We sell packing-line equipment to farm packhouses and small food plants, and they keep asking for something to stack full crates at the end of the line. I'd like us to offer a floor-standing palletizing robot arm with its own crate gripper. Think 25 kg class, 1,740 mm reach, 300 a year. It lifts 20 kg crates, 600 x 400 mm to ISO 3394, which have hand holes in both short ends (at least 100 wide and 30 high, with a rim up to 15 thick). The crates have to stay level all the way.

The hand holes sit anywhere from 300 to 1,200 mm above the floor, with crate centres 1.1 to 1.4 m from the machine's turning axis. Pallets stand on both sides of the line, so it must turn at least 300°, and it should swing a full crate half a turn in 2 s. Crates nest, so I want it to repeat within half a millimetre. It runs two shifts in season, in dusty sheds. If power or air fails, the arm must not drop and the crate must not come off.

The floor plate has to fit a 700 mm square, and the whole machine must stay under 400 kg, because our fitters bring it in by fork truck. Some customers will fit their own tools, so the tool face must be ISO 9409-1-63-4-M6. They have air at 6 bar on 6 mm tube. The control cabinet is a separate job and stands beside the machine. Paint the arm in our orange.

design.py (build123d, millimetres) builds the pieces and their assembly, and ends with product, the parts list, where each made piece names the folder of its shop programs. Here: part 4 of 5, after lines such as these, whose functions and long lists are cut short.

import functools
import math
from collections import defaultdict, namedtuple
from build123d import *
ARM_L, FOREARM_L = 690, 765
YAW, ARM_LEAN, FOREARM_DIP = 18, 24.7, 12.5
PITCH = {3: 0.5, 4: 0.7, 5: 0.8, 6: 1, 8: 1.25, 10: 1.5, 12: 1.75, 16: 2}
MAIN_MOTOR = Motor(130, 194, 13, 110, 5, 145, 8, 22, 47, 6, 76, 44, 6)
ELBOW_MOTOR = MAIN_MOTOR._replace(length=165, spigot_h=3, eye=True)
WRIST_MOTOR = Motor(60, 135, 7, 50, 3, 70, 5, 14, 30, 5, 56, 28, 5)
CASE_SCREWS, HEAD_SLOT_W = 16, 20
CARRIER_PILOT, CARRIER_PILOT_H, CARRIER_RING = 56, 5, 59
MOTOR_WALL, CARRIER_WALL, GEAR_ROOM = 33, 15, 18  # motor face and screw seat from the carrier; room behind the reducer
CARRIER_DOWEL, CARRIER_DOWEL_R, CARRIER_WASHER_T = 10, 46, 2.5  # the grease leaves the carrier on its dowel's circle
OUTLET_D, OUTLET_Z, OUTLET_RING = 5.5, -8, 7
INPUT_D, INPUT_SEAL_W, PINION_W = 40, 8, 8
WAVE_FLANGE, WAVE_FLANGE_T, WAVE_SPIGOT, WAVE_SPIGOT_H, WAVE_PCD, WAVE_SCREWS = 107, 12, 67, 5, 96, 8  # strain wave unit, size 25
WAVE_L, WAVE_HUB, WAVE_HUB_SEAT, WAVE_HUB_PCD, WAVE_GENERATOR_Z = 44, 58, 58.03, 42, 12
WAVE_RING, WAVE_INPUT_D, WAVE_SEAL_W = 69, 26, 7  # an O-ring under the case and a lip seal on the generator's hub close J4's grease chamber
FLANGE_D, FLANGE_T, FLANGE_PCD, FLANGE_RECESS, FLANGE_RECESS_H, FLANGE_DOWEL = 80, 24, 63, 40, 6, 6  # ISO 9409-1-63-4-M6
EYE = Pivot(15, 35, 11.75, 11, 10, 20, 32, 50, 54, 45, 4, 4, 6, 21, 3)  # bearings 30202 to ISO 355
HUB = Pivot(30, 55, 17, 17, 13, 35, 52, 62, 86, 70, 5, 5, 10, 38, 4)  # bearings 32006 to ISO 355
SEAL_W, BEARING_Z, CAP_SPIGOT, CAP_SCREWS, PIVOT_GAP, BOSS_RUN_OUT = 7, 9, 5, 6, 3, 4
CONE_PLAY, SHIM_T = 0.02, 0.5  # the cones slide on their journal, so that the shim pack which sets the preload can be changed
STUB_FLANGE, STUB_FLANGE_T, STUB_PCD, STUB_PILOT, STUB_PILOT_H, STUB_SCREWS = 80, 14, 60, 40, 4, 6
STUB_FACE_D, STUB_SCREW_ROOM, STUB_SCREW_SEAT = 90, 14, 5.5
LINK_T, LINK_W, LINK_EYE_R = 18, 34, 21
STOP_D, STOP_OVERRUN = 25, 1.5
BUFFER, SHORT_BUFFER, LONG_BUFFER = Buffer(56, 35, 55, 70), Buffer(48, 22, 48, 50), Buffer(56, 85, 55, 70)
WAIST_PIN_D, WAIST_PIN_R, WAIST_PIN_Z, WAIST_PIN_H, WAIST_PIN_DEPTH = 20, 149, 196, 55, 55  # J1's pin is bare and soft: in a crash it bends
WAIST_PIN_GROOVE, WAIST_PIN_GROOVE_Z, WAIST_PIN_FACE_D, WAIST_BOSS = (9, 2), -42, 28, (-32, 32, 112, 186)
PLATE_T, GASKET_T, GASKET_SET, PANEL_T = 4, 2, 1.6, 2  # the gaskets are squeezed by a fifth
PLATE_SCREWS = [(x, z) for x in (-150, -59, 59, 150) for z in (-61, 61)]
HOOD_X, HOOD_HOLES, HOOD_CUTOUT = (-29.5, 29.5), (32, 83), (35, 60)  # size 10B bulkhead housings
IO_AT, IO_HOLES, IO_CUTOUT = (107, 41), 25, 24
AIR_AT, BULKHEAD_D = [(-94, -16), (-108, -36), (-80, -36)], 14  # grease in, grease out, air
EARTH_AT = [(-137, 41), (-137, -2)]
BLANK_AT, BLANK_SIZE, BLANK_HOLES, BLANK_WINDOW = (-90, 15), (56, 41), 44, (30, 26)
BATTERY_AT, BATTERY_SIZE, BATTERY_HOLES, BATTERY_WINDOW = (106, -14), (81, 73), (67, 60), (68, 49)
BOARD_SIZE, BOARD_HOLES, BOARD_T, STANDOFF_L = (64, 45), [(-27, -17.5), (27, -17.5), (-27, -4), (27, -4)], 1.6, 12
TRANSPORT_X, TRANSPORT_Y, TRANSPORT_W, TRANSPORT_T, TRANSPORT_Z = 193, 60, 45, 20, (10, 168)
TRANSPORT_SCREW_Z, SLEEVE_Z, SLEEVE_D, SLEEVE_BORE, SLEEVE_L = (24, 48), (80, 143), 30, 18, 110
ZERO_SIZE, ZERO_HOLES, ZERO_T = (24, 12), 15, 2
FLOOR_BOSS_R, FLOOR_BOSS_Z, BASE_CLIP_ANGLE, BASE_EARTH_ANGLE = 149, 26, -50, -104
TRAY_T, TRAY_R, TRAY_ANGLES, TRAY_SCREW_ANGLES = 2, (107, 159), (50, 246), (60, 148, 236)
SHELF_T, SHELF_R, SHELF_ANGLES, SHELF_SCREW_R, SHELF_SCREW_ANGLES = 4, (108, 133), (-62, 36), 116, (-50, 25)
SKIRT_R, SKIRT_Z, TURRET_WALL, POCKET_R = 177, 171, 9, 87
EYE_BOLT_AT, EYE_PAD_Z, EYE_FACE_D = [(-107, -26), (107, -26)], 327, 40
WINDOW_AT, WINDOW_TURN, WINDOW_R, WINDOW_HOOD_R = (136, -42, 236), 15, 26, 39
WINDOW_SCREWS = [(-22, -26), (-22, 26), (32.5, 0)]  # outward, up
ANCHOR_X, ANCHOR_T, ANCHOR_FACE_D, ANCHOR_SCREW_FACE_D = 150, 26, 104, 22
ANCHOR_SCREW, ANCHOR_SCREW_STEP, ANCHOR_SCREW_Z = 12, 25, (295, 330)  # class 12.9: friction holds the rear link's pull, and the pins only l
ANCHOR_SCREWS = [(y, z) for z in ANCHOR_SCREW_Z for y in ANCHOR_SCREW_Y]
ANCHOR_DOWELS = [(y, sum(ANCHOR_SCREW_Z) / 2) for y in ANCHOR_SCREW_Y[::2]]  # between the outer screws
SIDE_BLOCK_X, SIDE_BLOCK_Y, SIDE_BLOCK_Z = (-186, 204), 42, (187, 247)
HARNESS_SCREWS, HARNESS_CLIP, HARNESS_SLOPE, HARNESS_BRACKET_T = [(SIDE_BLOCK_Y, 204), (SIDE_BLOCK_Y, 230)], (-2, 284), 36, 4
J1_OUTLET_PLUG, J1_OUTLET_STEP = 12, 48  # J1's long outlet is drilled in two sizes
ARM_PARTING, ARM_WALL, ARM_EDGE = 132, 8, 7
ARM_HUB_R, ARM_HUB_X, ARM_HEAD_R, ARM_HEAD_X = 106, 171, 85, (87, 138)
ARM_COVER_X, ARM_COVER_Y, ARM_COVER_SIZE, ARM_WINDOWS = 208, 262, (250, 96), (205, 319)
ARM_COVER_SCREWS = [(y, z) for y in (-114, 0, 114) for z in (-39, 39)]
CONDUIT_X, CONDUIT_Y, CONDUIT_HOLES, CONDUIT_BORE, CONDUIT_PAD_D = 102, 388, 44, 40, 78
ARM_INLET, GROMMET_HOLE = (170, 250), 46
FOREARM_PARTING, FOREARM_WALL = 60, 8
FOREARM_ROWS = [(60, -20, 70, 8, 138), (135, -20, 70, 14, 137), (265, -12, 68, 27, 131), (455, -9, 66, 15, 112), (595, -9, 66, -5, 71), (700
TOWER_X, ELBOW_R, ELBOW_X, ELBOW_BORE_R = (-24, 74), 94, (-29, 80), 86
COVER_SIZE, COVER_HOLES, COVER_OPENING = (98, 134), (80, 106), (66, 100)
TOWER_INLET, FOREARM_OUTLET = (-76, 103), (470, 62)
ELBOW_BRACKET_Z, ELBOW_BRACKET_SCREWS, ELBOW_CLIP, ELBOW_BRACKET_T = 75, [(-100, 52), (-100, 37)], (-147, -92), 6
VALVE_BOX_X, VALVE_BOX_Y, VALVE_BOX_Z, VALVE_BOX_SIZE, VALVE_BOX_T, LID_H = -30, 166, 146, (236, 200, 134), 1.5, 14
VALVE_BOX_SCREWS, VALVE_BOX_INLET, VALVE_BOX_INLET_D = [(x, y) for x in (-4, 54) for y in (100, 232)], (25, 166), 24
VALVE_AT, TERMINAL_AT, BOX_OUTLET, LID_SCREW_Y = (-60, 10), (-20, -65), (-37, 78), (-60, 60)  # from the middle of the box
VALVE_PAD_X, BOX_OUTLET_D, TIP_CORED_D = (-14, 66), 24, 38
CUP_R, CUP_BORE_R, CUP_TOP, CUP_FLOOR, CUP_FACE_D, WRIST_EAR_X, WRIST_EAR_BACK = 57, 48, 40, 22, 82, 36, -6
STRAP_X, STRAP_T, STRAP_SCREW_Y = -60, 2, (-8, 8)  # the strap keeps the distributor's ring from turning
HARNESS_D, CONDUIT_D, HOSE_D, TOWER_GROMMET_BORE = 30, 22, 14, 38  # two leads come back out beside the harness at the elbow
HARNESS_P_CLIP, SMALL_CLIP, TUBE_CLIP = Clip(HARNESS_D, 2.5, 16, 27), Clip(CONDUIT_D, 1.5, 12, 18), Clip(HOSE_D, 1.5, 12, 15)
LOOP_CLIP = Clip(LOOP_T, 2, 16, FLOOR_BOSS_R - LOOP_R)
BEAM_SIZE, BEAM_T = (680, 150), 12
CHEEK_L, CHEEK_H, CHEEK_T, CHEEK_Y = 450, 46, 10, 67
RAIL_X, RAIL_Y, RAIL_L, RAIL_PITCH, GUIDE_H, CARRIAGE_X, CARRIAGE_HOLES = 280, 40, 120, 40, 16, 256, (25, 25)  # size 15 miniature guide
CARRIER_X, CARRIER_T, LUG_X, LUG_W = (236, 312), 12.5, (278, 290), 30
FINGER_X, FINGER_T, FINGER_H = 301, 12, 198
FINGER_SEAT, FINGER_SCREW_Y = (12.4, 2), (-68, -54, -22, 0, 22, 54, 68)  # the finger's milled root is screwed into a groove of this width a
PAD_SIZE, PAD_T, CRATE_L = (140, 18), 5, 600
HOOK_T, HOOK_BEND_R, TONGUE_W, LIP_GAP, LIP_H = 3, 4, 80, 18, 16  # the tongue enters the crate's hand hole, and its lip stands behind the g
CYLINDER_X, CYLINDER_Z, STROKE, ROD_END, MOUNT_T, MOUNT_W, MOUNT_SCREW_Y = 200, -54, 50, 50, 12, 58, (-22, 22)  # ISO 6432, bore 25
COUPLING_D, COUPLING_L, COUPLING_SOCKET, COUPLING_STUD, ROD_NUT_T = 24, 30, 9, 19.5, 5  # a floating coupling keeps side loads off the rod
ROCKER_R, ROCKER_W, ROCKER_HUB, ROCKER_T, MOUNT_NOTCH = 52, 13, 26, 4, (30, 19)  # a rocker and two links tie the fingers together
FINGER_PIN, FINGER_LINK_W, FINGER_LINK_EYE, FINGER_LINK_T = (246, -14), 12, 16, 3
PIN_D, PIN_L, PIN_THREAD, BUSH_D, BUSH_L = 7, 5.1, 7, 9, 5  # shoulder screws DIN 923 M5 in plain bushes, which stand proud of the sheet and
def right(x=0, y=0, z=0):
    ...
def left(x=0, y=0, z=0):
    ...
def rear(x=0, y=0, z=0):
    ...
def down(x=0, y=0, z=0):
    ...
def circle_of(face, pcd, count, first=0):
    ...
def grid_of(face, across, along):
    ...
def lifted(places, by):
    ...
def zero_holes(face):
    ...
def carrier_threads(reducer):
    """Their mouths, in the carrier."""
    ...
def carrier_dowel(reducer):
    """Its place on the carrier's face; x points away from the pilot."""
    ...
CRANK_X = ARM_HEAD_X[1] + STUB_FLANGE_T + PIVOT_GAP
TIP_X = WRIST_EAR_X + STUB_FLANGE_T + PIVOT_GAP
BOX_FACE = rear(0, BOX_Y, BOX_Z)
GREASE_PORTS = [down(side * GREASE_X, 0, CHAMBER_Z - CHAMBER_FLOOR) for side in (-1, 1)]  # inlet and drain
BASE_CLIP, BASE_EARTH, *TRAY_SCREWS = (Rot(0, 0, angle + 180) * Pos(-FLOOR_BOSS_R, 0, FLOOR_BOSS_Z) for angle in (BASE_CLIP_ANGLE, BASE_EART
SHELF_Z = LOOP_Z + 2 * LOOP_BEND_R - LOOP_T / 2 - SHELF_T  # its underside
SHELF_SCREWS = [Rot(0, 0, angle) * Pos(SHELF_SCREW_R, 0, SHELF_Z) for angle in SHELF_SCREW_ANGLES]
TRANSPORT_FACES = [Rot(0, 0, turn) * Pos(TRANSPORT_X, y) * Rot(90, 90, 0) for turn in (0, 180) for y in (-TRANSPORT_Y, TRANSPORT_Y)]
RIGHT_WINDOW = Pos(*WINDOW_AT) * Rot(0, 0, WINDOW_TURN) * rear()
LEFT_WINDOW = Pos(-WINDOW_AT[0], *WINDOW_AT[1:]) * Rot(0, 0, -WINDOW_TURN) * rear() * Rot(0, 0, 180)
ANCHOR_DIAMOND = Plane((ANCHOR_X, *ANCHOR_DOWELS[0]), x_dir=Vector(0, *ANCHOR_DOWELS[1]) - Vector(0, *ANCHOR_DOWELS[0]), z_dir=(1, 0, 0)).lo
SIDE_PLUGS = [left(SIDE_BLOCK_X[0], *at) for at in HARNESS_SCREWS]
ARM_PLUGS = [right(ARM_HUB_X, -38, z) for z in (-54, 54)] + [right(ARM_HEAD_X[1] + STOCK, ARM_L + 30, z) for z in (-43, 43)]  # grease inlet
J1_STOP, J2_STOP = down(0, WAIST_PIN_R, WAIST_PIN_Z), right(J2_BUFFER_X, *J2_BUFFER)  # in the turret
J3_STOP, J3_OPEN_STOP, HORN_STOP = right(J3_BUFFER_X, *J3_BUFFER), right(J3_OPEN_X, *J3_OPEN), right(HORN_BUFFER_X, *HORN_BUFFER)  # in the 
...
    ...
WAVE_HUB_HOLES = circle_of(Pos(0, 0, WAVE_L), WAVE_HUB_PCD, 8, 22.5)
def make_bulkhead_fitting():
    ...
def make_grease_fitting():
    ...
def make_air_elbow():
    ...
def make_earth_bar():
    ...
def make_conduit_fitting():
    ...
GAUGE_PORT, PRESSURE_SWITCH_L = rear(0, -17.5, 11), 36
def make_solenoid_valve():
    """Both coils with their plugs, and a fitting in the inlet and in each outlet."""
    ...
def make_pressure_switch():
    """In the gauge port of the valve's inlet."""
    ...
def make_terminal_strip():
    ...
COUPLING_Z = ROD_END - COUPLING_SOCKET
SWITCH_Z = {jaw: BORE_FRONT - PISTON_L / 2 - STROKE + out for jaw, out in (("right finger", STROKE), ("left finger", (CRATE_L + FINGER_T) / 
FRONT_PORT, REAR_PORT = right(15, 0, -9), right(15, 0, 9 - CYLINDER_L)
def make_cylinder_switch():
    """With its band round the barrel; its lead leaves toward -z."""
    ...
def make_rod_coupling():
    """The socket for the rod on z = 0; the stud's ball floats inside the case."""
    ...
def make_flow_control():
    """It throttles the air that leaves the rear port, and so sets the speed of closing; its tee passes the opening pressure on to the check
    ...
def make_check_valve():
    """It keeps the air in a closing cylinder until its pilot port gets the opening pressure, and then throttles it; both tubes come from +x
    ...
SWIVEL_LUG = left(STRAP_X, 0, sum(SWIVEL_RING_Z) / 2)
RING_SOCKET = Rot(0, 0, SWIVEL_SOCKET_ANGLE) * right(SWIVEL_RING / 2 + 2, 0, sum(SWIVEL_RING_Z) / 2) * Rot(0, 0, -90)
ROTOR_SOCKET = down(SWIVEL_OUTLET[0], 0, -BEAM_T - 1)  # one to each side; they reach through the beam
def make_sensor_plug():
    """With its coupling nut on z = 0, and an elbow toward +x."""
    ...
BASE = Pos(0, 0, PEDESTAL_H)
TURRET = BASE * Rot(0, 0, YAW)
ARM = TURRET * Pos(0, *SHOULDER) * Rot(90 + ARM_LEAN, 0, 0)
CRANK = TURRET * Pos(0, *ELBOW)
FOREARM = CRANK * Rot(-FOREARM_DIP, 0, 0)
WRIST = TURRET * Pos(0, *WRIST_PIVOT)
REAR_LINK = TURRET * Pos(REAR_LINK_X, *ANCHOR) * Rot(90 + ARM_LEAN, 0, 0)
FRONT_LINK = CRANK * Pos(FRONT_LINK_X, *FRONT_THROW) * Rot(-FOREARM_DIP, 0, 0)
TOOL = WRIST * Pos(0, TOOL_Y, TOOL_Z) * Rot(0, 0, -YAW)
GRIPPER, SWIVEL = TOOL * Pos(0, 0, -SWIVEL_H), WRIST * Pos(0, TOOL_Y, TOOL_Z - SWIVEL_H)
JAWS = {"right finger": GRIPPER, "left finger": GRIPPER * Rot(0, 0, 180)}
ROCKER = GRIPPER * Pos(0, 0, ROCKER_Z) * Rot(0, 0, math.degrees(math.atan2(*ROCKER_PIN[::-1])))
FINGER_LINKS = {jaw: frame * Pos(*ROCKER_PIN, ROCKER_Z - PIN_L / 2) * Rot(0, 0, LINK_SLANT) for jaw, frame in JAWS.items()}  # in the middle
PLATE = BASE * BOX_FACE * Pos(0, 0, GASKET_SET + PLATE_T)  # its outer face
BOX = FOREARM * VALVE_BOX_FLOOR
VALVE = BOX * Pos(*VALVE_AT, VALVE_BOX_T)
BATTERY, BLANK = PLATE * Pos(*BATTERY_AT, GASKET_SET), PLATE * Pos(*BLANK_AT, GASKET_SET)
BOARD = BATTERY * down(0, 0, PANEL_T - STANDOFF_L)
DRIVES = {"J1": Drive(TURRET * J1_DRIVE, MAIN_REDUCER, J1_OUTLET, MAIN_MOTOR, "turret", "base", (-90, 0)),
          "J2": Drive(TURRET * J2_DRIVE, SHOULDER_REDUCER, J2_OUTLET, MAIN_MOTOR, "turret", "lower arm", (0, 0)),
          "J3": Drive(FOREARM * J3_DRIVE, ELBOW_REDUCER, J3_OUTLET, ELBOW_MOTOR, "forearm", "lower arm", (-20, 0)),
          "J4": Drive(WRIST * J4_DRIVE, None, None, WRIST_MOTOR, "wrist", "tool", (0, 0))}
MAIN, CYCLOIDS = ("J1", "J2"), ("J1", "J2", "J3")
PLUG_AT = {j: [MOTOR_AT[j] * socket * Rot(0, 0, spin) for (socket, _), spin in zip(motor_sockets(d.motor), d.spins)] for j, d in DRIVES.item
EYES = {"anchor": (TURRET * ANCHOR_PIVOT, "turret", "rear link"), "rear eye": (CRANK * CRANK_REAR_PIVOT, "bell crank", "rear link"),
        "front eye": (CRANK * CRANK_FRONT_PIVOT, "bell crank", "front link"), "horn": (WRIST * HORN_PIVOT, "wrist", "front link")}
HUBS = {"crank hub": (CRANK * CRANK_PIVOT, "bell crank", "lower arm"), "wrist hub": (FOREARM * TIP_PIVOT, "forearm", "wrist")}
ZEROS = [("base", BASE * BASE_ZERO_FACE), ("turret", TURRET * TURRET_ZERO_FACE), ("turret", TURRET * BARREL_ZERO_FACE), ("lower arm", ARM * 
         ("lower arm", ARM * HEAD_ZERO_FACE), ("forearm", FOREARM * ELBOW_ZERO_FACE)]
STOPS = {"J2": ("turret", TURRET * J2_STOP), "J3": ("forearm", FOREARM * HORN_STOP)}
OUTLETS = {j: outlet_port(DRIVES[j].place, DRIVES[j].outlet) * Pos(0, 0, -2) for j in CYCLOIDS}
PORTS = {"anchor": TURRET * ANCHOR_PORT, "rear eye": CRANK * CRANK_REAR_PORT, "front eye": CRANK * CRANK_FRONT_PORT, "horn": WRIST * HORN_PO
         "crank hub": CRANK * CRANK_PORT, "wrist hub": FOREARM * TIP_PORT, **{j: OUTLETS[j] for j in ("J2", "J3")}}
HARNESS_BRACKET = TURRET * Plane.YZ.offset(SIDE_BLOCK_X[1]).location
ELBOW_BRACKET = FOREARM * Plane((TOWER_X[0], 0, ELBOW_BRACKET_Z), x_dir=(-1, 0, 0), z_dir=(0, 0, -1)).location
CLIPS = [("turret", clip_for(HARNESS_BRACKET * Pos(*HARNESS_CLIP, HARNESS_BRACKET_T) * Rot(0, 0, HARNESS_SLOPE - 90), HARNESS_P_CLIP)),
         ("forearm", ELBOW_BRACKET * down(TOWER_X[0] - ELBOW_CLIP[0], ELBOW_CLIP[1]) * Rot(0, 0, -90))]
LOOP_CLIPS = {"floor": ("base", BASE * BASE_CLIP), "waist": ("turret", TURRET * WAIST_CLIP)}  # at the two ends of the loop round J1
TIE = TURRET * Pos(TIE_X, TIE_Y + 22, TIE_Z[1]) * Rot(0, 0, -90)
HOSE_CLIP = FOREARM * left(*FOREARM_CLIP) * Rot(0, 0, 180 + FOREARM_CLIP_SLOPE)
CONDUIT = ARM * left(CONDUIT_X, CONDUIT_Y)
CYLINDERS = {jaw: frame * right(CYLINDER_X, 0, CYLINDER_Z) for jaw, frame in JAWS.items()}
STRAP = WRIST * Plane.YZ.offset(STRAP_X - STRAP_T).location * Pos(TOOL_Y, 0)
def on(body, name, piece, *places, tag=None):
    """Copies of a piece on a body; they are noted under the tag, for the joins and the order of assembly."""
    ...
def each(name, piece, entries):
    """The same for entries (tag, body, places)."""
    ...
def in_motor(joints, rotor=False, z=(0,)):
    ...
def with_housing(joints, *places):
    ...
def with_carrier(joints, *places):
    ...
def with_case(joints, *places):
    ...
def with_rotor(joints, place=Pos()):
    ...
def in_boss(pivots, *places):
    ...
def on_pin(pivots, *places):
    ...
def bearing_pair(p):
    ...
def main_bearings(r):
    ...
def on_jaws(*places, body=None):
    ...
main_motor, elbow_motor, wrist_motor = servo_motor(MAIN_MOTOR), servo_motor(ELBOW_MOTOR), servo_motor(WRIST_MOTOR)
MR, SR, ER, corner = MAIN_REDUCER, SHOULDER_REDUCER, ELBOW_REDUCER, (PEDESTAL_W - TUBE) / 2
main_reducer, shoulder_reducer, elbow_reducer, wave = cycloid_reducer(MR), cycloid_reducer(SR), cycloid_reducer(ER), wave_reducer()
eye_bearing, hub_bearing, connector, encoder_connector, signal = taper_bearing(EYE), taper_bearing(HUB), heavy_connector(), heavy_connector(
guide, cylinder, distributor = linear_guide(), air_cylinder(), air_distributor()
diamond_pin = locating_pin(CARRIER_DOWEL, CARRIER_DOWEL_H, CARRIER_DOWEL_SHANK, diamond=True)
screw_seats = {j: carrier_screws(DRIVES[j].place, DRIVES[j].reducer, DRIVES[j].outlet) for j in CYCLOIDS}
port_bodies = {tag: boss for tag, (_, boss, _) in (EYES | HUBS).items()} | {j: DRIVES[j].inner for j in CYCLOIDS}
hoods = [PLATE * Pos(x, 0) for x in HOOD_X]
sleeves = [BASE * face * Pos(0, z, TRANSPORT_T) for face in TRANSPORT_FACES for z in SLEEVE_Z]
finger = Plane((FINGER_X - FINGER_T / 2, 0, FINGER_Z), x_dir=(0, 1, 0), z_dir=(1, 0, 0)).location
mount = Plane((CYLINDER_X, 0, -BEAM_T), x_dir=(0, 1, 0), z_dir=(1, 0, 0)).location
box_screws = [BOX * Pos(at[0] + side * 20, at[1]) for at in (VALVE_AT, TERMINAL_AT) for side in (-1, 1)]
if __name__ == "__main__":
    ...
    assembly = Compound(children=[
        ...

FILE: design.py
        *on("base", "Loop fence", make_loop_fence(), BASE * Pos(0, 0, FLOOR_BOSS_Z + TRAY_T)),  # Loop fence
        *on("base", "Tray screw", cap_screw(6, 12), *lifted([BASE * at for at in TRAY_SCREWS], TRAY_T)),  # Tray screw
        *on("base", "Loop shelf", make_loop_shelf(), BASE * Pos(0, 0, SHELF_Z)),  # Loop shelf
        *on("base", "Shelf screw", sunk_screw(4, 16), *lifted([BASE * at for at in SHELF_SCREWS], SHELF_T)),  # Shelf screw
        *on("base", "Transport bracket", make_transport_bracket(), *[BASE * face for face in TRANSPORT_FACES]),  # Transport bracket
        *on("base", "Transport screw", cap_screw(10, 35), *[BASE * face * Pos(0, z, TRANSPORT_T) for face in TRANSPORT_FACES for z in TRANSPORT_SCREW_Z]),  # Transport screw
        *on("base", "Transport sleeve", make_transport_sleeve(), *sleeves),  # Transport sleeve
        *on("base", "Sleeve bolt", cap_screw(16, 130), *lifted(sleeves, SLEEVE_L)),  # Sleeve bolt
        *on("base", "Plate gasket", make_plate_gasket(), BASE * BOX_FACE),  # Plate gasket
        *on("base", "Connector plate", make_connector_plate(), PLATE * Pos(0, 0, -PLATE_T)),  # Connector plate
        *on("base", "Plate screw", cap_screw(5, 14), *[PLATE * Pos(*at) for at in PLATE_SCREWS]),  # Plate screw
        *on("base", "Connector housing", connector[0], hoods[0]),  # Connector housing
        *on("base", "Connector hood", connector[1], hoods[0]),  # Connector hood
        *on("base", "Connector gland", connector[2], hoods[0]),  # Connector gland
        *on("base", "Connector lever", connector[3], *[hoods[0] * Rot(0, 0, a) for a in (0, 180)]),  # Connector lever
        *on("base", "Encoder connector housing", encoder_connector[0], hoods[1]),  # Encoder connector housing
        *on("base", "Encoder connector hood", encoder_connector[1], hoods[1]),  # Encoder connector hood
        *on("base", "Encoder connector gland", encoder_connector[2], hoods[1]),  # Encoder connector gland
        *on("base", "Encoder connector lever", encoder_connector[3], *[hoods[1] * Rot(0, 0, a) for a in (0, 180)]),  # Encoder connector lever
        *on("base", "Connector screw", cap_screw(4, 8), *[p for hood in lifted(hoods, 4) for p in grid_of(hood, *HOOD_HOLES)]),  # Connector screw
        *on("base", "Signal socket", signal[0], PLATE * Pos(*IO_AT)),  # Signal socket
        *on("base", "Signal plug", signal[1], PLATE * Pos(*IO_AT)),  # Signal plug
        *on("base", "Socket screw", cap_screw(3, 6), *grid_of(PLATE * Pos(*IO_AT, 3), IO_HOLES, IO_HOLES)),  # Socket screw
        *on("base", "Bulkhead fitting", make_bulkhead_fitting(), *[PLATE * Pos(*at) for at in AIR_AT]),  # Bulkhead fitting
        *on("base", "Bulkhead nut", nut(BULKHEAD_D, 17, 4), *[PLATE * down(*at, -PLATE_T) for at in AIR_AT]),  # Bulkhead nut
        *on("base", "Air elbow", make_air_elbow(), PLATE * Pos(*AIR_AT[2])),  # Air elbow
        *on("base", "Grease fitting", make_grease_fitting(), *[BASE * port for port in GREASE_PORTS]),  # Grease fitting
        *on("base", "Earth bar", make_earth_bar(), PLATE * Pos(EARTH_AT[0][0], (EARTH_AT[0][1] + EARTH_AT[1][1]) / 2, -PLATE_T)),  # Earth bar
        *on("base", "Earth screw", cap_screw(5, 12), *[PLATE * Pos(*at) for at in EARTH_AT]),  # Earth screw
        *on("base", "Blanking gasket", make_blanking_gasket(), PLATE * Pos(*BLANK_AT)),  # Blanking gasket
        *on("base", "Blanking panel", make_blanking_panel(), BLANK),  # Blanking panel
        *on("base", "Battery gasket", make_battery_gasket(), PLATE * Pos(*BATTERY_AT)),  # Battery gasket
        *on("base", "Battery panel", make_battery_panel(), BATTERY),  # Battery panel
        *on("base", "Panel screw", cap_screw(4, 8), *[BLANK * Pos(x, y, PANEL_T) for x, y, _ in BLANK_SCREWS], *grid_of(BATTERY * Pos(0, 0, PANEL_T), *BATTERY_HOLES)),  # Panel screw
        *on("base", "Standoff", plain(STANDOFF_D, 0, STANDOFF_L, 3), *[BOARD * Pos(x, y, -STANDOFF_L) for x, y in BOARD_HOLES]),  # Standoff
        *on("base", "Battery board", make_battery_board(), BOARD),  # Battery board
        *on("base", "Board screw", cap_screw(3, 6), *[BOARD * Pos(x, y, BOARD_T) for x, y in BOARD_HOLES]),  # Board screw

        *on("turret", "Turret", make_turret(), TURRET),  # Turret
        *on("turret", "Lifting eye", make_lifting_eye(), *[TURRET * Pos(x, y, EYE_PAD_Z) * Rot(0, 0, a) for (x, y), a in zip(EYE_BOLT_AT, (-YAW, 95))]),  # Lifting eye
        *on("turret", "Window cover", make_window_cover(), TURRET * LEFT_WINDOW),  # Window cover
        *on("turret", "Window screw", cap_screw(5, 8), *[TURRET * LEFT_WINDOW * Pos(*at, PANEL_T) for at in WINDOW_SCREWS]),  # Window screw
        *on("turret", "Window bush", plain(2 * WINDOW_R + 0.6, -13, -1, HARNESS_D), TURRET * RIGHT_WINDOW),  # Window bush
        *on("turret", "Side plug", cap_screw(8, 12), *[TURRET * at for at in SIDE_PLUGS]),  # Side plug

        *on("turret", "Outlet plug", set_screw(J1_OUTLET_PLUG, 12), OUTLETS["J1"]),  # Outlet plug
        *on("turret", "Waist stop pin", make_waist_stop_pin(), TURRET * J1_STOP),  # Waist stop pin
        *on("turret", "Waist seal", make_waist_seal(), TURRET * Pos(0, 0, SKIRT_Z)),  # Waist seal
        *on("turret", "Waist pin screw", set_screw(8, 25), TURRET * WAIST_PIN_SCREW * Pos(0, 0, WAIST_PIN_R + WAIST_PIN_STEPS[0][0] / 2 - WAIST_PIN_GROOVE[1] + 25 - WAIST_BOSS[3])),  # Waist pin screw
        *on("turret", "Anchor", make_anchor(), TURRET),  # Anchor
        *on("turret", "Anchor dowel", dowel(8, 20), TURRET * right(ANCHOR_X - 10, *ANCHOR_DOWELS[1])),  # Anchor dowel
        *on("turret", "Anchor diamond pin", diamond_pin, TURRET * ANCHOR_DIAMOND),  # Anchor diamond pin
        *on("turret", "Anchor screw", cap_screw(ANCHOR_SCREW, 45), *[TURRET * right(ANCHOR_X + ANCHOR_T, *at) for at in ANCHOR_SCREWS]),  # Anchor screw
        *on("turret", "Harness bracket", make_harness_bracket(), HARNESS_BRACKET),  # Harness bracket
        *on("turret", "Cable tie", p_clip(*SMALL_CLIP, 4), TIE),  # Cable tie
        *on("turret", "Tie screw", cap_screw(4, 6), TIE * Pos(0, 0, SMALL_CLIP.band)),  # Tie screw

        *on("lower arm", "Lower arm", make_lower_arm(), ARM),  # Lower arm
        *on("lower arm", "Arm cover", make_arm_cover(), ARM * right(ARM_COVER_X, ARM_COVER_Y)),  # Arm cover
        *on("lower arm", "Conduit fitting", make_conduit_fitting(), CONDUIT),  # Conduit fitting
        *on("lower arm", "Conduit screw", cap_screw(5, 16), *grid_of(CONDUIT * Pos(0, 0, 6), CONDUIT_HOLES, CONDUIT_HOLES)),  # Conduit screw

        *on("forearm", "Forearm", make_forearm(), FOREARM),  # Forearm
        *on("forearm", "Elbow cover", make_elbow_cover(), FOREARM * COVER_FACE),  # Elbow cover
        *on("forearm", "Elbow bracket", make_elbow_bracket(), ELBOW_BRACKET),  # Elbow bracket
        *on("forearm", "Valve box", make_valve_box(), BOX),  # Valve box
        *on("forearm", "Valve box lid", make_valve_box_lid(), BOX * down(0, 0, LID_TOP)),  # Valve box lid
        *on("forearm", "Lid screw", tapping_screw(4.2, 9.5), *[BOX * p for p in lid_screws(LID_SIZE[0], LID_TOP - LID_SCREW_DROP)]),  # Lid screw
        *on("forearm", "Box screw", cap_screw(6, 10), *[FOREARM * Pos(x, y, VALVE_BOX_Z + VALVE_BOX_T) for x, y in VALVE_BOX_SCREWS]),  # Box screw
        *on("forearm", "Solenoid valve", make_solenoid_valve(), VALVE),  # Solenoid valve
        *on("forearm", "Pressure switch", make_pressure_switch(), VALVE * GAUGE_PORT),  # Pressure switch
        *on("forearm", "Terminal strip", make_terminal_strip(), BOX * Pos(*TERMINAL_AT, VALVE_BOX_T)),  # Terminal strip
        *on("forearm", "Valve screw", cap_screw(4, 30), *lifted(box_screws[:2], VALVE_BOX_T + 22)),  # Valve screw
        *on("forearm", "Terminal screw", cap_screw(4, 16), *lifted(box_screws[2:], VALVE_BOX_T + 6)),  # Terminal screw
        *on("forearm", "Box nut", lock_nut(4, 7, 3.2, 5), *[screw * down() for screw in box_screws]),  # Box nut
        *on("forearm", "Box grommet", grommet(BOX_OUTLET_D, HOSE_D, VALVE_BOX_T), BOX * down(*BOX_OUTLET)),  # Box grommet

        *on("bell crank", "Bell crank", make_bell_crank(), CRANK),  # Bell crank
        *on("rear link", "Rear link", make_rear_link(), REAR_LINK),  # Rear link
        *on("front link", "Front link", make_front_link(), FRONT_LINK),  # Front link
        *on("wrist", "Wrist housing", make_wrist_housing(), WRIST),  # Wrist housing
        *on("wrist", "Tube clip", p_clip(*TUBE_CLIP, 6), WRIST * WRIST_CLIPS[1]),  # Tube clip

        *each("Cover screw", cap_screw(5, 10), [("arm", "lower arm", [ARM * right(ARM_COVER_X + PANEL_T, ARM_COVER_Y + y, z) for y, z in ARM_COVER_SCREWS]),
                                                ("elbow", "forearm", grid_of(FOREARM * COVER_FACE * Pos(0, 0, PANEL_T), *COVER_HOLES))]),  # Cover screw
        *each("Bracket screw", cap_screw(6, 14), [("turret", "turret", [TURRET * right(SIDE_BLOCK_X[1] + HARNESS_BRACKET_T, *at) for at in HARNESS_SCREWS]),
                                                  ("elbow", "forearm", [FOREARM * left(TOWER_X[0] - ELBOW_BRACKET_T, *at) for at in ELBOW_BRACKET_SCREWS])]),  # Bracket screw
        *each("Harness clip", p_clip(*HARNESS_P_CLIP, 6), [(body, body, [at]) for body, at in CLIPS]),  # Harness clip
        *each("Loop clip", make_loop_clip(), [(tag, body, [at]) for tag, (body, at) in LOOP_CLIPS.items()]),  # Loop clip
        *each("Hose clip", p_clip(*SMALL_CLIP, 6), [("hose", "forearm", [HOSE_CLIP]), ("wrist", "wrist", [WRIST * WRIST_CLIPS[0]])]),  # Hose clip
        *each("Clip screw", cap_screw(6, 12), [(tag, body, lifted([at], LOOP_CLIP.band)) for tag, (body, at) in LOOP_CLIPS.items()]
              + [("hose", "forearm", lifted([HOSE_CLIP], SMALL_CLIP.band)), ("wrist", "wrist", lifted([WRIST * at for at in WRIST_CLIPS], SMALL_CLIP.band))]),  # Clip screw
        *each("Clip bolt", cap_screw(6, 16), [(body, body, lifted([at], HARNESS_P_CLIP.band)) for body, at in CLIPS]),  # Clip bolt
        *each("Clip nut", lock_nut(6, 10, 5.2, 7), [(body, body, [at * down(0, 0, -t)]) for (body, at), t in zip(CLIPS, (HARNESS_BRACKET_T, ELBOW_BRACKET_T))]),  # Clip nut
        *on("lower arm", "Arm grommet", grommet(GROMMET_HOLE, HARNESS_D, ARM_WALL), ARM * ARM_INLET_FACE),  # Arm grommet
        *on("forearm", "Grommet", grommet(GROMMET_HOLE, TOWER_GROMMET_BORE, FOREARM_WALL), FOREARM * left(TOWER_X[0], *TOWER_INLET)),  # Grommet
        *on("forearm", "Conduit grommet", grommet(GROMMET_HOLE, CONDUIT_D, FOREARM_WALL), FOREARM * left(side_face(FOREARM_ROWS, FOREARM_OUTLET[0]), *FOREARM_OUTLET)),  # Conduit grommet
        *each("Zero plate", make_zero_plate(), [(k, body, [at]) for k, (body, at) in enumerate(ZEROS)]),  # Zero plate
        *each("Zero screw", cap_screw(3, 8), [(k, body, lifted(zero_holes(at), ZERO_T)) for k, (body, at) in enumerate(ZEROS)]),  # Zero screw
        *each("Stop pin", pull_dowel(BUFFER), [(j, body, [at]) for j, (body, at) in STOPS.items()]),  # Stop pin
        *each("Buffer", plain(BUFFER.d, 0, BUFFER.height, STOP_D - 0.4), [(j, body, [at]) for j, (body, at) in STOPS.items()]),  # Buffer
        *on("forearm", "Long stop pin", pull_dowel(LONG_BUFFER), FOREARM * J3_STOP),  # Long stop pin
        *on("forearm", "Long buffer", plain(LONG_BUFFER.d, 0, LONG_BUFFER.height, STOP_D - 0.4), FOREARM * J3_STOP),  # Long buffer
        *on("forearm", "Short stop pin", pull_dowel(SHORT_BUFFER), FOREARM * J3_OPEN_STOP),  # Short stop pin
        *on("forearm", "Short buffer", plain(SHORT_BUFFER.d, 0, SHORT_BUFFER.height, STOP_D - 0.4), FOREARM * J3_OPEN_STOP),  # Short buffer
        *each("Grease plug", set_screw(8, 8), [(tag, port_bodies[tag], [at]) for tag, at in PORTS.items()] + [("arm", "lower arm", [ARM * at for at in ARM_PLUGS])]),  # Grease plug

        *each("Main motor housing", main_motor[0], in_motor(MAIN)),  # Main motor housing
        *each("Main motor stator", main_motor[1], in_motor(MAIN)),  # Main motor stator
        *each("Main motor rotor", main_motor[2], in_motor(MAIN, True)),  # Main motor rotor
        *each("Main motor bearing", main_motor[3], in_motor(MAIN, z=motor_layout(MAIN_MOTOR)[3])),  # Main motor bearing
        *each("Main motor brake", main_motor[4], in_motor(MAIN)),  # Main motor brake
        *each("Main motor encoder", main_motor[5], in_motor(MAIN)),  # Main motor encoder
        *each("Elbow motor housing", elbow_motor[0], in_motor(["J3"])),  # Elbow motor housing
        *each("Elbow motor stator", elbow_motor[1], in_motor(["J3"])),  # Elbow motor stator
        *each("Elbow motor rotor", elbow_motor[2], in_motor(["J3"], True)),  # Elbow motor rotor
        *each("Elbow motor bearing", elbow_motor[3], in_motor(["J3"], z=motor_layout(ELBOW_MOTOR)[3])),  # Elbow motor bearing
        *each("Elbow motor brake", elbow_motor[4], in_motor(["J3"])),  # Elbow motor brake
        *each("Elbow motor encoder", elbow_motor[5], in_motor(["J3"])),  # Elbow motor encoder
        *each("Wrist motor housing", wrist_motor[0], in_motor(["J4"])),  # Wrist motor housing
        *each("Wrist motor stator", wrist_motor[1], in_motor(["J4"])),  # Wrist motor stator
        *each("Wrist motor rotor", wrist_motor[2], in_motor(["J4"], True)),  # Wrist motor rotor
        *each("Wrist motor bearing", wrist_motor[3], in_motor(["J4"], z=motor_layout(WRIST_MOTOR)[3])),  # Wrist motor bearing
        *each("Wrist motor brake", wrist_motor[4], in_motor(["J4"])),  # Wrist motor brake
        *each("Wrist motor encoder", wrist_motor[5], in_motor(["J4"])),  # Wrist motor encoder
        *each("Shaft key", shaft_key(MAIN_MOTOR), in_motor(CYCLOIDS, True)),  # Shaft key
        *each("Wrist key", shaft_key(WRIST_MOTOR), in_motor(["J4"], True)),  # Wrist key
        *each("Power plug", angle_plug(28), [(j, DRIVES[j].inner, PLUG_AT[j][:1]) for j in CYCLOIDS]),  # Power plug
        *each("Encoder plug", angle_plug(18), [(j, DRIVES[j].inner, PLUG_AT[j][1:]) for j in CYCLOIDS]),  # Encoder plug
        *each("Wrist power plug", angle_plug(18), [("J4", "wrist", PLUG_AT["J4"][:1])]),  # Wrist power plug
        *each("Wrist encoder plug", angle_plug(14), [("J4", "wrist", PLUG_AT["J4"][1:])]),  # Wrist encoder plug
        *each("Motor screw", cap_screw(8, 25), with_housing(CYCLOIDS, *circle_of(down(0, 0, -MOTOR_WALL - MAIN_MOTOR.flange), MAIN_MOTOR.pcd, 4, 45))),  # Motor screw
        *each("Wrist motor screw", cap_screw(5, 16), with_housing(["J4"], *circle_of(down(0, 0, -CUP_FLOOR - WRIST_MOTOR.flange), WRIST_MOTOR.pcd, 4, 45))),  # Wrist motor screw

        *each("Main reducer case", main_reducer[0], with_case(["J1"])),  # Main reducer case
        *each("Main reducer carrier", main_reducer[1], with_carrier(["J1"])),  # Main reducer carrier
        *each("Main reducer bearing", main_reducer[2], with_case(["J1"], *main_bearings(MR))),  # Main reducer bearing
        *each("Main reducer seal", main_reducer[3], with_case(["J1"], Pos(0, 0, 4))),  # Main reducer seal
        *each("Main reducer disc", main_reducer[4], with_carrier(["J1"], Pos(0, 0, MR.front), Pos(0, 0, MR.front + MR.disc + 1))),  # Main reducer disc
        *each("Main reducer crankshaft", main_reducer[5], with_carrier(["J1"], *crank_places(MR))),  # Main reducer crankshaft
        *each("Main reducer input gear", main_reducer[6], with_rotor(["J1"])),  # Main reducer input gear
        *each("Shoulder reducer case", shoulder_reducer[0], with_case(["J2"])),  # Shoulder reducer case
        *each("Shoulder reducer carrier", shoulder_reducer[1], with_carrier(["J2"])),  # Shoulder reducer carrier
        *each("Shoulder reducer bearing", shoulder_reducer[2], with_case(["J2"], *main_bearings(SR))),  # Shoulder reducer bearing
        *each("Shoulder reducer seal", shoulder_reducer[3], with_case(["J2"], Pos(0, 0, 4))),  # Shoulder reducer seal
        *each("Shoulder reducer disc", shoulder_reducer[4], with_carrier(["J2"], Pos(0, 0, SR.front), Pos(0, 0, SR.front + SR.disc + 1))),  # Shoulder reducer disc
        *each("Shoulder reducer crankshaft", shoulder_reducer[5], with_carrier(["J2"], *crank_places(SR))),  # Shoulder reducer crankshaft
        *each("Shoulder reducer input gear", shoulder_reducer[6], with_rotor(["J2"])),  # Shoulder reducer input gear
        *each("Main case screw", cap_screw(8, 30), with_case(MAIN, *circle_of(down(0, 0, MR.front), MR.pcd, CASE_SCREWS, 11.25))),  # Main case screw
        *each("Main carrier screw", cap_screw(12, 35), [(j, "turret", screw_seats[j]) for j in MAIN]),  # Main carrier screw
        *each("Main case ring", o_ring(MR.body + 2, 2), with_case(MAIN, Pos(0, 0, MR.seat - 0.775))),  # Main case ring
        *each("Main gear screw", cap_screw(6, 70), with_rotor(["J1"], Pos(0, 0, MR.rear + 1 + PINION_W))),  # Main gear screw
        *each("Shoulder gear screw", cap_screw(6, 75), with_rotor(["J2"], Pos(0, 0, SR.rear + 1 + PINION_W))),  # Shoulder gear screw
        *each("Elbow reducer case", elbow_reducer[0], with_case(["J3"])),  # Elbow reducer case
        *each("Elbow reducer carrier", elbow_reducer[1], with_carrier(["J3"])),  # Elbow reducer carrier
        *each("Elbow reducer bearing", elbow_reducer[2], with_case(["J3"], *main_bearings(ER))),  # Elbow reducer bearing
        *each("Elbow reducer seal", elbow_reducer[3], with_case(["J3"], Pos(0, 0, 4))),  # Elbow reducer seal
        *each("Elbow reducer disc", elbow_reducer[4], with_carrier(["J3"], Pos(0, 0, ER.front), Pos(0, 0, ER.front + ER.disc + 1))),  # Elbow reducer disc
        *each("Elbow reducer crankshaft", elbow_reducer[5], with_carrier(["J3"], *crank_places(ER))),  # Elbow reducer crankshaft
        *each("Elbow reducer input gear", elbow_reducer[6], with_rotor(["J3"])),  # Elbow reducer input gear
        *each("Elbow case screw", cap_screw(6, 25), with_case(["J3"], *circle_of(down(0, 0, ER.front), ER.pcd, CASE_SCREWS, 11.25))),  # Elbow case screw
        *on("forearm", "Carrier washer", plain(24, 0, CARRIER_WASHER_T, 13), *screw_seats["J3"], tag="J3"),  # Carrier washer
        *on("forearm", "Elbow carrier screw", cap_screw(12, 35), *lifted(screw_seats["J3"], CARRIER_WASHER_T), tag="J3"),  # Elbow carrier screw
        *each("Elbow case ring", o_ring(ER.body + 2, 2), with_case(["J3"], Pos(0, 0, ER.seat - 0.775))),  # Elbow case ring
        *each("Elbow gear screw", cap_screw(6, 60), with_rotor(["J3"], Pos(0, 0, ER.rear + 1 + PINION_W))),  # Elbow gear screw
        *each("Carrier ring", o_ring(CARRIER_RING, 2), with_carrier(CYCLOIDS, Pos(0, 0, 0.775))),  # Carrier ring
        *each("Outlet ring", o_ring(OUTLET_RING, 1.5), with_carrier(CYCLOIDS, Pos(CARRIER_DOWEL_R, 0, 0.575))),  # Outlet ring
        *each("Carrier dowel", diamond_pin, [entry for j in CYCLOIDS for entry in with_carrier([j], carrier_dowel(DRIVES[j].reducer))]),  # Carrier dowel
        *each("Input seal", lip_seal(INPUT_D, CARRIER_PILOT, INPUT_SEAL_W), with_carrier(CYCLOIDS, Pos(0, 0, -CARRIER_WALL + 1))),  # Input seal
        *each("Wave reducer case", wave[0], with_housing(["J4"])),  # Wave reducer case
        *each("Wave reducer bearing", wave[1], with_housing(["J4"])),  # Wave reducer bearing
        *on("tool", "Flexspline", wave[2], TOOL * down(0, 0, FLANGE_T + WAVE_L), tag="J4"),  # Flexspline
        *each("Wave generator", wave[3], with_rotor(["J4"])),  # Wave generator
        *each("Generator screw", cap_screw(5, 12), with_rotor(["J4"], Pos(0, 0, WAVE_GENERATOR_Z))),  # Generator screw
        *each("Wave case screw", cap_screw(5, 22), with_housing(["J4"], *circle_of(Pos(0, 0, WAVE_FLANGE_T), WAVE_PCD, WAVE_SCREWS, 22.5))),  # Wave case screw
        *each("Wave case ring", o_ring(WAVE_RING, 2), with_housing(["J4"], Pos(0, 0, 0.775))),  # Wave case ring
        *each("Wave input seal", lip_seal(WAVE_INPUT_D, WRIST_MOTOR.spigot, WAVE_SEAL_W), with_housing(["J4"], Pos(0, 0, -WAVE_SPIGOT_H - 1 - WAVE_SEAL_W))),  # Wave input seal

        *each("Link pin", make_link_pin(), on_pin(EYES, Pos())),  # Link pin
        *each("Eye bearing cone", eye_bearing[0], on_pin(EYES, *bearing_pair(EYE))),  # Eye bearing cone
        *each("Eye bearing cup", eye_bearing[1], in_boss(EYES, *bearing_pair(EYE))),  # Eye bearing cup
        *each("Eye seal", lip_seal(EYE.collar, EYE.seal, SEAL_W), in_boss(EYES, Pos(0, 0, 1))),  # Eye seal
        *each("Eye spacer", make_eye_spacer(), in_boss(EYES, Pos(0, 0, BEARING_Z + EYE.width))),  # Eye spacer
        *each("Eye shim", plain(14, 0, SHIM_T, 8), on_pin(EYES, Pos(0, 0, journal_end(EYE)))),  # Eye shim
        *each("Eye washer", make_eye_washer(), on_pin(EYES, Pos(0, 0, EYE.length - CAP_SPIGOT), down(0, 0, -PIVOT_GAP - LINK_T))),  # Eye washer
        *each("Eye screw", cap_screw(6, 16), on_pin(EYES, *lifted([Pos(0, 0, EYE.length - CAP_SPIGOT), down(0, 0, -PIVOT_GAP - LINK_T)], EYE.washer_t))),  # Eye screw
        *each("Eye cap", make_eye_cap(), in_boss(EYES, Pos(0, 0, EYE.length))),  # Eye cap
        *each("Eye cap screw", cap_screw(4, 10), in_boss(EYES, *circle_of(Pos(0, 0, EYE.length + EYE.cap_t), EYE.pcd, CAP_SCREWS, 30))),  # Eye cap screw
        *each("Stub shaft", make_stub_shaft(), [("crank hub", "lower arm", [ARM * right(CRANK_X, ARM_L)]), ("wrist hub", "wrist", [WRIST * right(TIP_X)])]),  # Stub shaft
        *each("Stub screw", cap_screw(8, 20), [("crank hub", "lower arm", circle_of(ARM * right(ARM_HEAD_X[1] + STUB_SCREW_SEAT, ARM_L), STUB_PCD, STUB_SCREWS)),
                                               ("wrist hub", "wrist", circle_of(WRIST * right(WRIST_EAR_X + STUB_SCREW_SEAT), STUB_PCD, STUB_SCREWS))]),  # Stub screw
        *each("Hub bearing cone", hub_bearing[0], on_pin(HUBS, *bearing_pair(HUB))),  # Hub bearing cone
        *each("Hub bearing cup", hub_bearing[1], in_boss(HUBS, *bearing_pair(HUB))),  # Hub bearing cup
        *each("Hub seal", lip_seal(HUB.collar, HUB.seal, SEAL_W), in_boss(HUBS, Pos(0, 0, 1))),  # Hub seal
        *each("Hub spacer", make_hub_spacer(), in_boss(HUBS, Pos(0, 0, BEARING_Z + HUB.width))),  # Hub spacer
        *each("Hub shim", plain(28, 0, SHIM_T, 20), on_pin(HUBS, Pos(0, 0, journal_end(HUB)))),  # Hub shim
        *each("Hub washer", make_hub_washer(), on_pin(HUBS, Pos(0, 0, HUB.length - CAP_SPIGOT))),  # Hub washer
        *each("Hub screw", cap_screw(10, 25), on_pin(HUBS, Pos(0, 0, HUB.length - CAP_SPIGOT + HUB.washer_t))),  # Hub screw
        *each("Hub cap", make_hub_cap(), in_boss(HUBS, Pos(0, 0, HUB.length))),  # Hub cap
        *each("Hub cap screw", cap_screw(5, 14), in_boss(HUBS, *circle_of(Pos(0, 0, HUB.length + HUB.cap_t), HUB.pcd, CAP_SCREWS, 30))),  # Hub cap screw

        *on("tool", "Tool flange", make_tool_flange(), TOOL),  # Tool flange
        *on("tool", "Flange screw", cap_screw(8, 20), *[TOOL * at for at in FLANGE_SCREWS]),  # Flange screw
        *on("tool", "Distributor rotor", distributor[0], GRIPPER),  # Distributor rotor
        *on("wrist", "Distributor ring", distributor[1], SWIVEL),  # Distributor ring
        *on("wrist", "Distributor strap", make_distributor_strap(), STRAP),  # Distributor strap
        *on("wrist", "Strap screw", cap_screw(5, 10), *lifted([SWIVEL * SWIVEL_LUG, *[WRIST * at for at in STRAP_SCREWS]], STRAP_T)),  # Strap screw
        *on("tool", "Gripper beam", make_gripper_beam(), GRIPPER),  # Gripper beam
        *on("tool", "Gripper pilot", make_gripper_pilot(), GRIPPER * Pos(0, 0, -BEAM_T)),  # Gripper pilot
        *on("tool", "Gripper dowel", dowel(FLANGE_DOWEL, 16), GRIPPER * Pos(0, FLANGE_PCD / 2, -9), TOOL * Pos(FLANGE_PCD / 2, 0, -8)),  # Gripper dowel
        *on("tool", "Gripper screw", cap_screw(6, 50), *circle_of(GRIPPER * down(0, 0, -BEAM_T), FLANGE_PCD, 4, 45)),  # Gripper screw
        *on("tool", "Gripper cheek", make_gripper_cheek(), *[frame * rear(0, CHEEK_T / 2 - CHEEK_Y, -BEAM_T) for frame in JAWS.values()]),  # Gripper cheek
        *on("tool", "Cheek screw", sunk_screw(5, 20), *[GRIPPER * at for at in CHEEK_SCREWS]),  # Cheek screw
        *each("Guide rail", guide[0], on_jaws(*[Pos(RAIL_X, y, -BEAM_T) for y in (-RAIL_Y, RAIL_Y)], body="tool")),  # Guide rail
        *each("Guide carriage", guide[1], on_jaws(*[Pos(CARRIAGE_X, y, -BEAM_T) for y in (-RAIL_Y, RAIL_Y)])),  # Guide carriage
        *each("Rail screw", cap_screw(3, 12), on_jaws(*[down(x, y, -BEAM_T - 5.5) for x in RAIL_HOLES for y in (-RAIL_Y, RAIL_Y)], body="tool")),  # Rail screw
        *each("Finger carrier", make_finger_carrier(), on_jaws(Pos())),  # Finger carrier
        *each("Carriage screw", cap_screw(3, 16), on_jaws(*[p for y in (-RAIL_Y, RAIL_Y) for p in grid_of(down(CARRIAGE_X, y, CARRIER_Z), *CARRIAGE_HOLES)])),  # Carriage screw
        *each("Finger", make_finger(), on_jaws(finger)),  # Finger
        *each("Finger screw", cap_screw(6, 20), on_jaws(*[Pos(FINGER_X, y, CARRIER_Z + CARRIER_T) for y in FINGER_SCREW_Y])),  # Finger screw
        *each("Finger pad", make_finger_pad(), on_jaws(finger * Pos(0, PAD_SIZE[1] / 2 + 1 - FINGER_H, -PAD_T))),  # Finger pad
        *each("Finger hook", make_finger_hook(), on_jaws(Pos(FINGER_X, 0, FINGER_Z - FINGER_H - HOOK_T))),  # Finger hook
        *each("Hook screw", cap_screw(5, 14), on_jaws(*[down(FINGER_X, y, FINGER_Z - FINGER_H - HOOK_T) for y in HOOK_SCREW_Y])),  # Hook screw
        *each("Cylinder mount", make_cylinder_mount(), on_jaws(mount, body="tool")),  # Cylinder mount
        *each("Mount screw", sunk_screw(6, 20), on_jaws(*[Pos(CYLINDER_X + MOUNT_T / 2, y) for y in MOUNT_SCREW_Y], body="tool")),  # Mount screw
        *each("Cylinder barrel", cylinder[0], [(jaw, "tool", [at]) for jaw, at in CYLINDERS.items()]),  # Cylinder barrel
        *each("Cylinder rod", cylinder[1], [(jaw, jaw, [at]) for jaw, at in CYLINDERS.items()]),  # Cylinder rod
        *each("Cylinder nut", nut(22, 30, 8), [(jaw, "tool", lifted([at], MOUNT_T)) for jaw, at in CYLINDERS.items()]),  # Cylinder nut

        *each("Cylinder switch", make_cylinder_switch(), [(jaw, "tool", lifted([at], SWITCH_Z[jaw])) for jaw, at in CYLINDERS.items()]),  # Cylinder switch
        *each("Rod coupling", make_rod_coupling(), [(jaw, jaw, lifted([at], COUPLING_Z)) for jaw, at in CYLINDERS.items()]),  # Rod coupling
        *each("Rod nut", nut(10, 16, ROD_NUT_T), [(jaw, jaw, [at * Pos(0, 0, z - ROD_NUT_T) for z in (COUPLING_Z, LUG_X[0] - CYLINDER_X)]) for jaw, at in CYLINDERS.items()]),  # Rod nut
        *each("Flow control", make_flow_control(), [(jaw, "tool", [at * REAR_PORT]) for jaw, at in CYLINDERS.items()]),  # Flow control
        *each("Sensor plug", make_sensor_plug(), [("ring", "wrist", [SWIVEL * RING_SOCKET])] + on_jaws(ROTOR_SOCKET, body="tool")),  # Sensor plug
        *each("Check valve", make_check_valve(), [(jaw, "tool", [at * FRONT_PORT]) for jaw, at in CYLINDERS.items()]),  # Check valve
        *on("rocker", "Finger rocker", make_finger_rocker(), ROCKER),  # Finger rocker
        *each("Finger link", make_finger_link(), [(jaw, f"{jaw} link", lifted([at], -FINGER_LINK_T / 2)) for jaw, at in FINGER_LINKS.items()]),  # Finger link
        *each("Link bush", plain(BUSH_D + 0.03, 0, BUSH_L, PIN_D + 0.04), [("rocker", "rocker", lifted([ROCKER], (ROCKER_T - BUSH_L) / 2))]
              + [(jaw, f"{jaw} link", [at * Pos(x, 0, -BUSH_L / 2) for x in (0, FINGER_LINK_L)]) for jaw, at in FINGER_LINKS.items()]),  # Link bush
        *each("Shoulder screw", shoulder_screw(), [("rocker", "tool", [GRIPPER * down(0, 0, POST_Z)])]
              + on_jaws(down(*ROCKER_PIN, ROCKER_Z), body="rocker") + on_jaws(Pos(*FINGER_PIN, CARRIER_Z + CARRIER_T))),  # Shoulder screw
    ])

    # ============================================================ what the pieces are
    ORANGE, BLACK, GREY, LIGHT_GREY = "#f4440e paint", "black paint", "#6b6d80 paint", "#c9c8c6 paint"

    def made(finish, material, *names):
        return {name: {"folder": name.lower().replace(" ", "_"), "material": material, "finish": finish} for name in names}

    def standard(finish=None, **sizes):
        return {name.replace("_", " "): {"bought": size, **({"finish": finish} if finish else {})} for name, size in sizes.items()}

    def unit(name, **parts):
        """The parts of one bought unit: finish, material, grams and threads."""
        return {part.replace("_", " "): {"bought": name, "finish": finish, "material": material, "grams": grams, **({"threads": threads[0]} if threads else {})}
                for part, (finish, material, grams, *threads) in parts.items()}

    def xyz(place, *offset):
        return [round(v, 3) + 0 for v in (place * Pos(*offset or (0, 0, 0))).position]

    def axis(place, *local):
        return [round(b - a, 6) + 0 for a, b in zip(place.position, (place * Pos(*local or (0, 0, 1))).position)]

    def thread(d, start, end, *places, male=False, pitch=None):
        return [{"male": male, "d": d, "pitch": pitch or PITCH[d], "from": xyz(p, 0, 0, start), "to": xyz(p, 0, 0, end)} for p in places or [Pos()]]

    def motor_unit(kind, m, name, grams):
        sockets = [t for socket, d in motor_sockets(m) for t in thread(d, 13, 3, socket, male=True, pitch=1)]
        parts = {"housing": ("#141416 paint", "aluminium", sockets), "stator": ("copper", "steel"), "rotor": ("steel", "steel", thread(m.end_screw, m.reach, m.reach - 2.5 * m.end_screw)),
                 "bearing": ("steel", "steel"), "brake": ("blackened steel", "steel"), "encoder": ("green plastic", "plastic")}
        return unit(name, **{f"{kind}_motor_{part}": (finish, material, g, *rest) for (part, (finish, material, *rest)), g in zip(parts.items(), grams)})

    def reducer_unit(kind, r, name, grams, finish):
        taps = thread(r.carrier_screw, 0, 1 - r.front, *carrier_threads(r))
        parts = {"case": (finish, "steel"), "carrier": ("steel", "steel", taps), "bearing": ("steel", "steel"), "seal": ("black rubber", "rubber NBR"),
                 "disc": ("blackened steel", "steel"), "crankshaft": ("steel", "steel"), "input_gear": ("steel", "steel")}
        return unit(name, **{f"{kind}_reducer_{part}": (look, material, g, *rest) for (part, (look, material, *rest)), g in zip(parts.items(), grams)})

    def plug(name, d, grams):
        return {"bought": name, "finish": "black plastic", "material": "aluminium", "grams": grams, "threads": thread(d, 3, 13.5, pitch=1)}

    pieces = {
        **made(GREY, "mild steel S235", "Pedestal foot", "Pedestal leg", "Pedestal rail", "Pedestal top"),
        **made(ORANGE, "cast iron", "Base", "Turret", "Anchor", "Bell crank"),
        **made(ORANGE, "ductile iron", "Lower arm", "Rear link", "Front link"),
        **made(ORANGE, "aluminium A356", "Forearm", "Wrist housing"),  # in temper T6
        **made(ORANGE, "steel DC01", "Window cover", "Arm cover"),
        **made(ORANGE, "aluminium 5052-H32", "Elbow cover"),
        **made(ORANGE, "steel C45", "Eye cap", "Hub cap", "Eye washer"),
        **made(BLACK, "mild steel S235", "Transport bracket", "Transport sleeve", "Harness bracket"),
        **made(BLACK, "structural steel S355", "Elbow bracket"),
        **made(BLACK, "steel DC01", "Blanking panel", "Battery panel"),
        **made(LIGHT_GREY, "steel DC01", "Valve box", "Valve box lid"),
        **made("stainless steel", "stainless steel 304", "Connector plate", "Zero plate", "Finger hook", "Finger rocker", "Finger link", "Distributor strap", "Loop tray", "Loop fence", "Loop shelf"),
        **made("black rubber", "rubber NBR", "Plate gasket", "Blanking gasket", "Battery gasket", "Finger pad"),
        **made("green", "FR4", "Battery board"),
        **made("steel", "alloy steel 42CrMo4", "Link pin", "Stub shaft"),
        **made("steel", "structural steel S355", "Waist stop pin"),
        **made("blackened steel", "steel C45", "Eye spacer", "Hub spacer", "Hub washer", "Gripper pilot"),
        **made("nickel", "steel C45", "Tool flange"),
        **made("aluminium", "aluminium 6061-T6", "Gripper beam", "Gripper cheek", "Finger carrier", "Finger", "Cylinder mount"),
        **standard("zinc steel", Base_bolt="ISO4762 M16x50", Base_washer="ISO7089 M16", Transport_screw="ISO4762 M10x35", Sleeve_bolt="ISO4762 M16x130", Plate_screw="ISO4762 M5x14",
                   Connector_screw="ISO4762 M4x8", Socket_screw="ISO4762 M3x6", Earth_screw="ISO4762 M5x12", Panel_screw="ISO4762 M4x8", Standoff="STANDOFF M3x12", Board_screw="ISO4762 M3x6",
                   Tie_screw="ISO4762 M4x6", Conduit_screw="ISO4762 M5x16", Lid_screw="TAPPING 4.2x9.5", Box_screw="ISO4762 M6x10", Valve_screw="ISO4762 M4x30", Terminal_screw="ISO4762 M4x16",
                   Box_nut="ISO10511 M4", Bracket_screw="ISO4762 M6x14", Clip_screw="ISO4762 M6x12", Clip_bolt="ISO4762 M6x16", Clip_nut="ISO7040 M6", Base_earth_screw="ISO4762 M6x8",
                   Zero_screw="ISO4762 M3x8", Motor_screw="ISO4762 M8x25", Wrist_motor_screw="ISO4762 M5x16", Strap_screw="ISO4762 M5x10",
                   Gripper_screw="ISO4762 M6x50", Cheek_screw="ISO10642 M5x20", Rail_screw="ISO4762 M3x12", Carriage_screw="ISO4762 M3x16", Finger_screw="ISO4762 M6x20",
                   Hook_screw="ISO4762 M5x14", Mount_screw="ISO10642 M6x20", Rod_nut="ISO4035 M10x1.25", Tray_screw="ISO4762 M6x12", Shelf_screw="ISO10642 M4x16"),
        **standard(ORANGE, Window_screw="ISO4762 M5x8", Side_plug="ISO4762 M8x12", Anchor_screw="ISO4762 M12x45 12.9", Cover_screw="ISO4762 M5x10", Main_case_screw="ISO4762 M8x30 12.9",
                   Eye_screw="ISO4762 M6x16", Eye_cap_screw="ISO4762 M4x10", Hub_cap_screw="ISO4762 M5x14", Grease_plug="ISO4026 M8x8", Outlet_plug="ISO4026 M12x12", Waist_pin_screw="ISO4026 M8x25"),
        **standard("blackened steel", Main_carrier_screw="ISO4762 M12x35 12.9", Elbow_case_screw="ISO4762 M6x25 12.9", Elbow_carrier_screw="ISO4762 M12x35 12.9",
                   Main_gear_screw="ISO4762 M6x70", Shoulder_gear_screw="ISO4762 M6x75", Elbow_gear_screw="ISO4762 M6x60", Wave_case_screw="ISO4762 M5x22", Stub_screw="ISO4762 M8x20",
                   Hub_screw="ISO4762 M10x25", Flange_screw="ISO4762 M8x20", Generator_screw="ISO4762 M5x12"),
        **standard(Anchor_dowel="ISO2338 8x20", Gripper_dowel="ISO2338 6x16", Main_case_ring="ORING 168x2", Elbow_case_ring="ORING 136x2", Carrier_ring="ORING 59x2",
                   Outlet_ring="ORING 7x1.5", Wave_case_ring="ORING 69x2"),
        **motor_unit("Main", MAIN_MOTOR, "AC servo motor 130 frame, 2 kW, 9.55 N m at 2000 rpm, 3000 rpm at most, PTC thermal protector, 24 V brake 16 N m, 17 bit absolute encoder", (2700, 3900, 2100, 130, 1300, 120)),
        **motor_unit("Elbow", ELBOW_MOTOR, "AC servo motor 130 frame, 1.3 kW, 5 N m at 2500 rpm, 3000 rpm at most, PTC thermal protector, 24 V brake 16 N m, 17 bit absolute encoder", (2400, 2400, 1400, 130, 1300, 120)),
        **motor_unit("Wrist", WRIST_MOTOR, "AC servo motor 60 frame, 400 W, 1.27 N m at 3000 rpm, PTC thermal protector, 24 V brake 1.5 N m, 17 bit absolute encoder", (420, 650, 330, 20, 220, 30)),
        **reducer_unit("Main", MR, "two-stage cycloidal reducer size 100, 121:1, 1000 N m, with main bearings", (4100, 2900, 440, 45, 1100, 330, 420), ORANGE),
        **reducer_unit("Shoulder", SR, "two-stage cycloidal reducer size 125, 153:1, 1225 N m, with main bearings", (4300, 2950, 440, 45, 1280, 370, 400), ORANGE),
        **reducer_unit("Elbow", ER, "two-stage cycloidal reducer size 50, 121:1, 500 N m, with main bearings", (1850, 1700, 180, 32, 540, 200, 330), "blackened steel"),
        **unit("strain wave reducer size 25, 50:1, with crossed roller bearing", Wave_reducer_case=("blackened steel", "steel", 800), Wave_reducer_bearing=("steel", "steel", 200),
               Flexspline=("steel", "steel", 380, thread(8, 0, -12, *WAVE_HUB_HOLES)), Wave_generator=("steel", "steel", 220)),
        **unit("taper roller bearing 30202", Eye_bearing_cone=("steel", "steel", 33), Eye_bearing_cup=("steel", "steel", 20)),
        **unit("taper roller bearing 32006", Hub_bearing_cone=("steel", "steel", 110), Hub_bearing_cup=("steel", "steel", 60)),
        **unit("shaft seal 20x32x7 NBR", Eye_seal=("black rubber", "rubber NBR", 4)),
        **unit("shaft seal 35x52x7 NBR", Hub_seal=("black rubber", "rubber NBR", 8)),
        **unit("shaft seal 40x56x8 FKM", Input_seal=("brown rubber", "rubber FKM", 14)),
        **unit("shaft seal 26x50x7 FKM", Wave_input_seal=("brown rubber", "rubber FKM", 14)),
        **unit("extruded lip seal strip NBR, 8 wide and 4.3 high, 1.1 m", Waist_seal=("black rubber", "rubber NBR", 22)),
        **unit("hardened washer 13x24x2.5, 300 HV", Carrier_washer=("blackened steel", "steel", 6)),
        **unit("shim rings DIN 988 8x14, 0.5 in all", Eye_shim=("steel", "steel", 0.4)),
        **unit("shim rings DIN 988 20x28, 0.5 in all", Hub_shim=("steel", "steel", 1.2)),
        **unit("parallel key DIN 6885 B 6x6x28", Shaft_key=("steel", "steel", 8)),
        **unit("parallel key DIN 6885 B 5x5x18", Wrist_key=("steel", "steel", 4)),
        "Power plug": plug("angled servo power plug, 7 poles, 30 A 500 V", 28, 130), "Encoder plug": plug("angled encoder plug, 10 poles, 3 A", 18, 45),
        "Wrist power plug": plug("angled servo power plug, 6 poles, 10 A 250 V", 18, 45), "Wrist encoder plug": plug("angled encoder plug, 8 poles, 2 A", 14, 25),
        **unit("heavy-duty connector size 10B, 42 poles, 10 A 250 V, pins and locking clip levers on the housing", Connector_housing=("#9a9a98 paint", "aluminium", 190),
               Connector_hood=("#9a9a98 paint", "aluminium", 220), Connector_gland=("nickel", "brass", 70), Connector_lever=("#232a5c plastic", "plastic", 12)),
        **unit("heavy-duty connector size 10B, 42 poles, 10 A 250 V, sockets in the housing, locking clip levers on the hood", Encoder_connector_housing=("#9a9a98 paint", "aluminium", 190),
               Encoder_connector_hood=("#9a9a98 paint", "aluminium", 220), Encoder_connector_gland=("nickel", "brass", 70), Encoder_connector_lever=("#232a5c plastic", "plastic", 12)),
        **unit("round signal connector, 19 poles, 5 A, with conduit gland", Signal_socket=("nickel", "zinc", 40), Signal_plug=("nickel", "zinc", 110)),
        **unit("self-sealing push-in bulkhead fitting M14x1 for 6 mm tube", Bulkhead_fitting=("brass", "brass", 30, thread(BULKHEAD_D, -12, 0, male=True, pitch=1))),
        **unit("bulkhead nut M14x1", Bulkhead_nut=("brass", "brass", 3, thread(BULKHEAD_D, 0, 4, pitch=1))),
        **unit("push-in fitting M6 for 6 mm tube", Grease_fitting=("brass", "brass", 10, thread(6, -6, 0, male=True))),
        **unit("push-in stem elbow 6 mm", Air_elbow=("black plastic", "plastic", 8)),
        **unit("earth bar 9x9, 6 ways", Earth_bar=("brass", "brass", 35, thread(5, 0, -9, *[Pos(0, s * (EARTH_AT[0][1] - EARTH_AT[1][1]) / 2) for s in (-1, 1)]))),
        **unit("lifting eye bolt DIN 580 M16", Lifting_eye=("zinc steel", "steel", 280, thread(16, -27, 0, male=True))),
        **unit("hardened stepped dowel pin, round head 12 g6, shank 10 p6", Base_dowel=("steel", "steel", 17)),
        **unit("hardened stepped dowel pin, diamond head 12 g6, shank 10 p6", Base_diamond_pin=("steel", "steel", 14)),
        **unit("hardened stepped dowel pin, diamond head 10 f7, shank 8 p6", Carrier_dowel=("steel", "steel", 8), Anchor_diamond_pin=("steel", "steel", 8)),
        **unit("hardened pull dowel ISO 8735 25x140", Long_stop_pin=("steel", "steel", 490)),
        **unit("hardened pull dowel ISO 8735 25x90", Stop_pin=("steel", "steel", 295)),
        **unit("hardened pull dowel ISO 8735 25x70", Short_stop_pin=("steel", "steel", 220)),
        **unit("polyurethane buffer sleeve 95 Shore A, 25 x 56, 85 long", Long_buffer=("#d9b64a plastic", "TPU", 200)),
        **unit("polyurethane buffer sleeve 95 Shore A, 25 x 56, 35 long", Buffer=("#d9b64a plastic", "TPU", 83)),
        **unit("polyurethane buffer sleeve 95 Shore A, 25 x 48, 22 long", Short_buffer=("#d9b64a plastic", "TPU", 35)),
        **unit("split cable entry bush 30/52", Window_bush=("black rubber", "rubber EPDM", 20)),
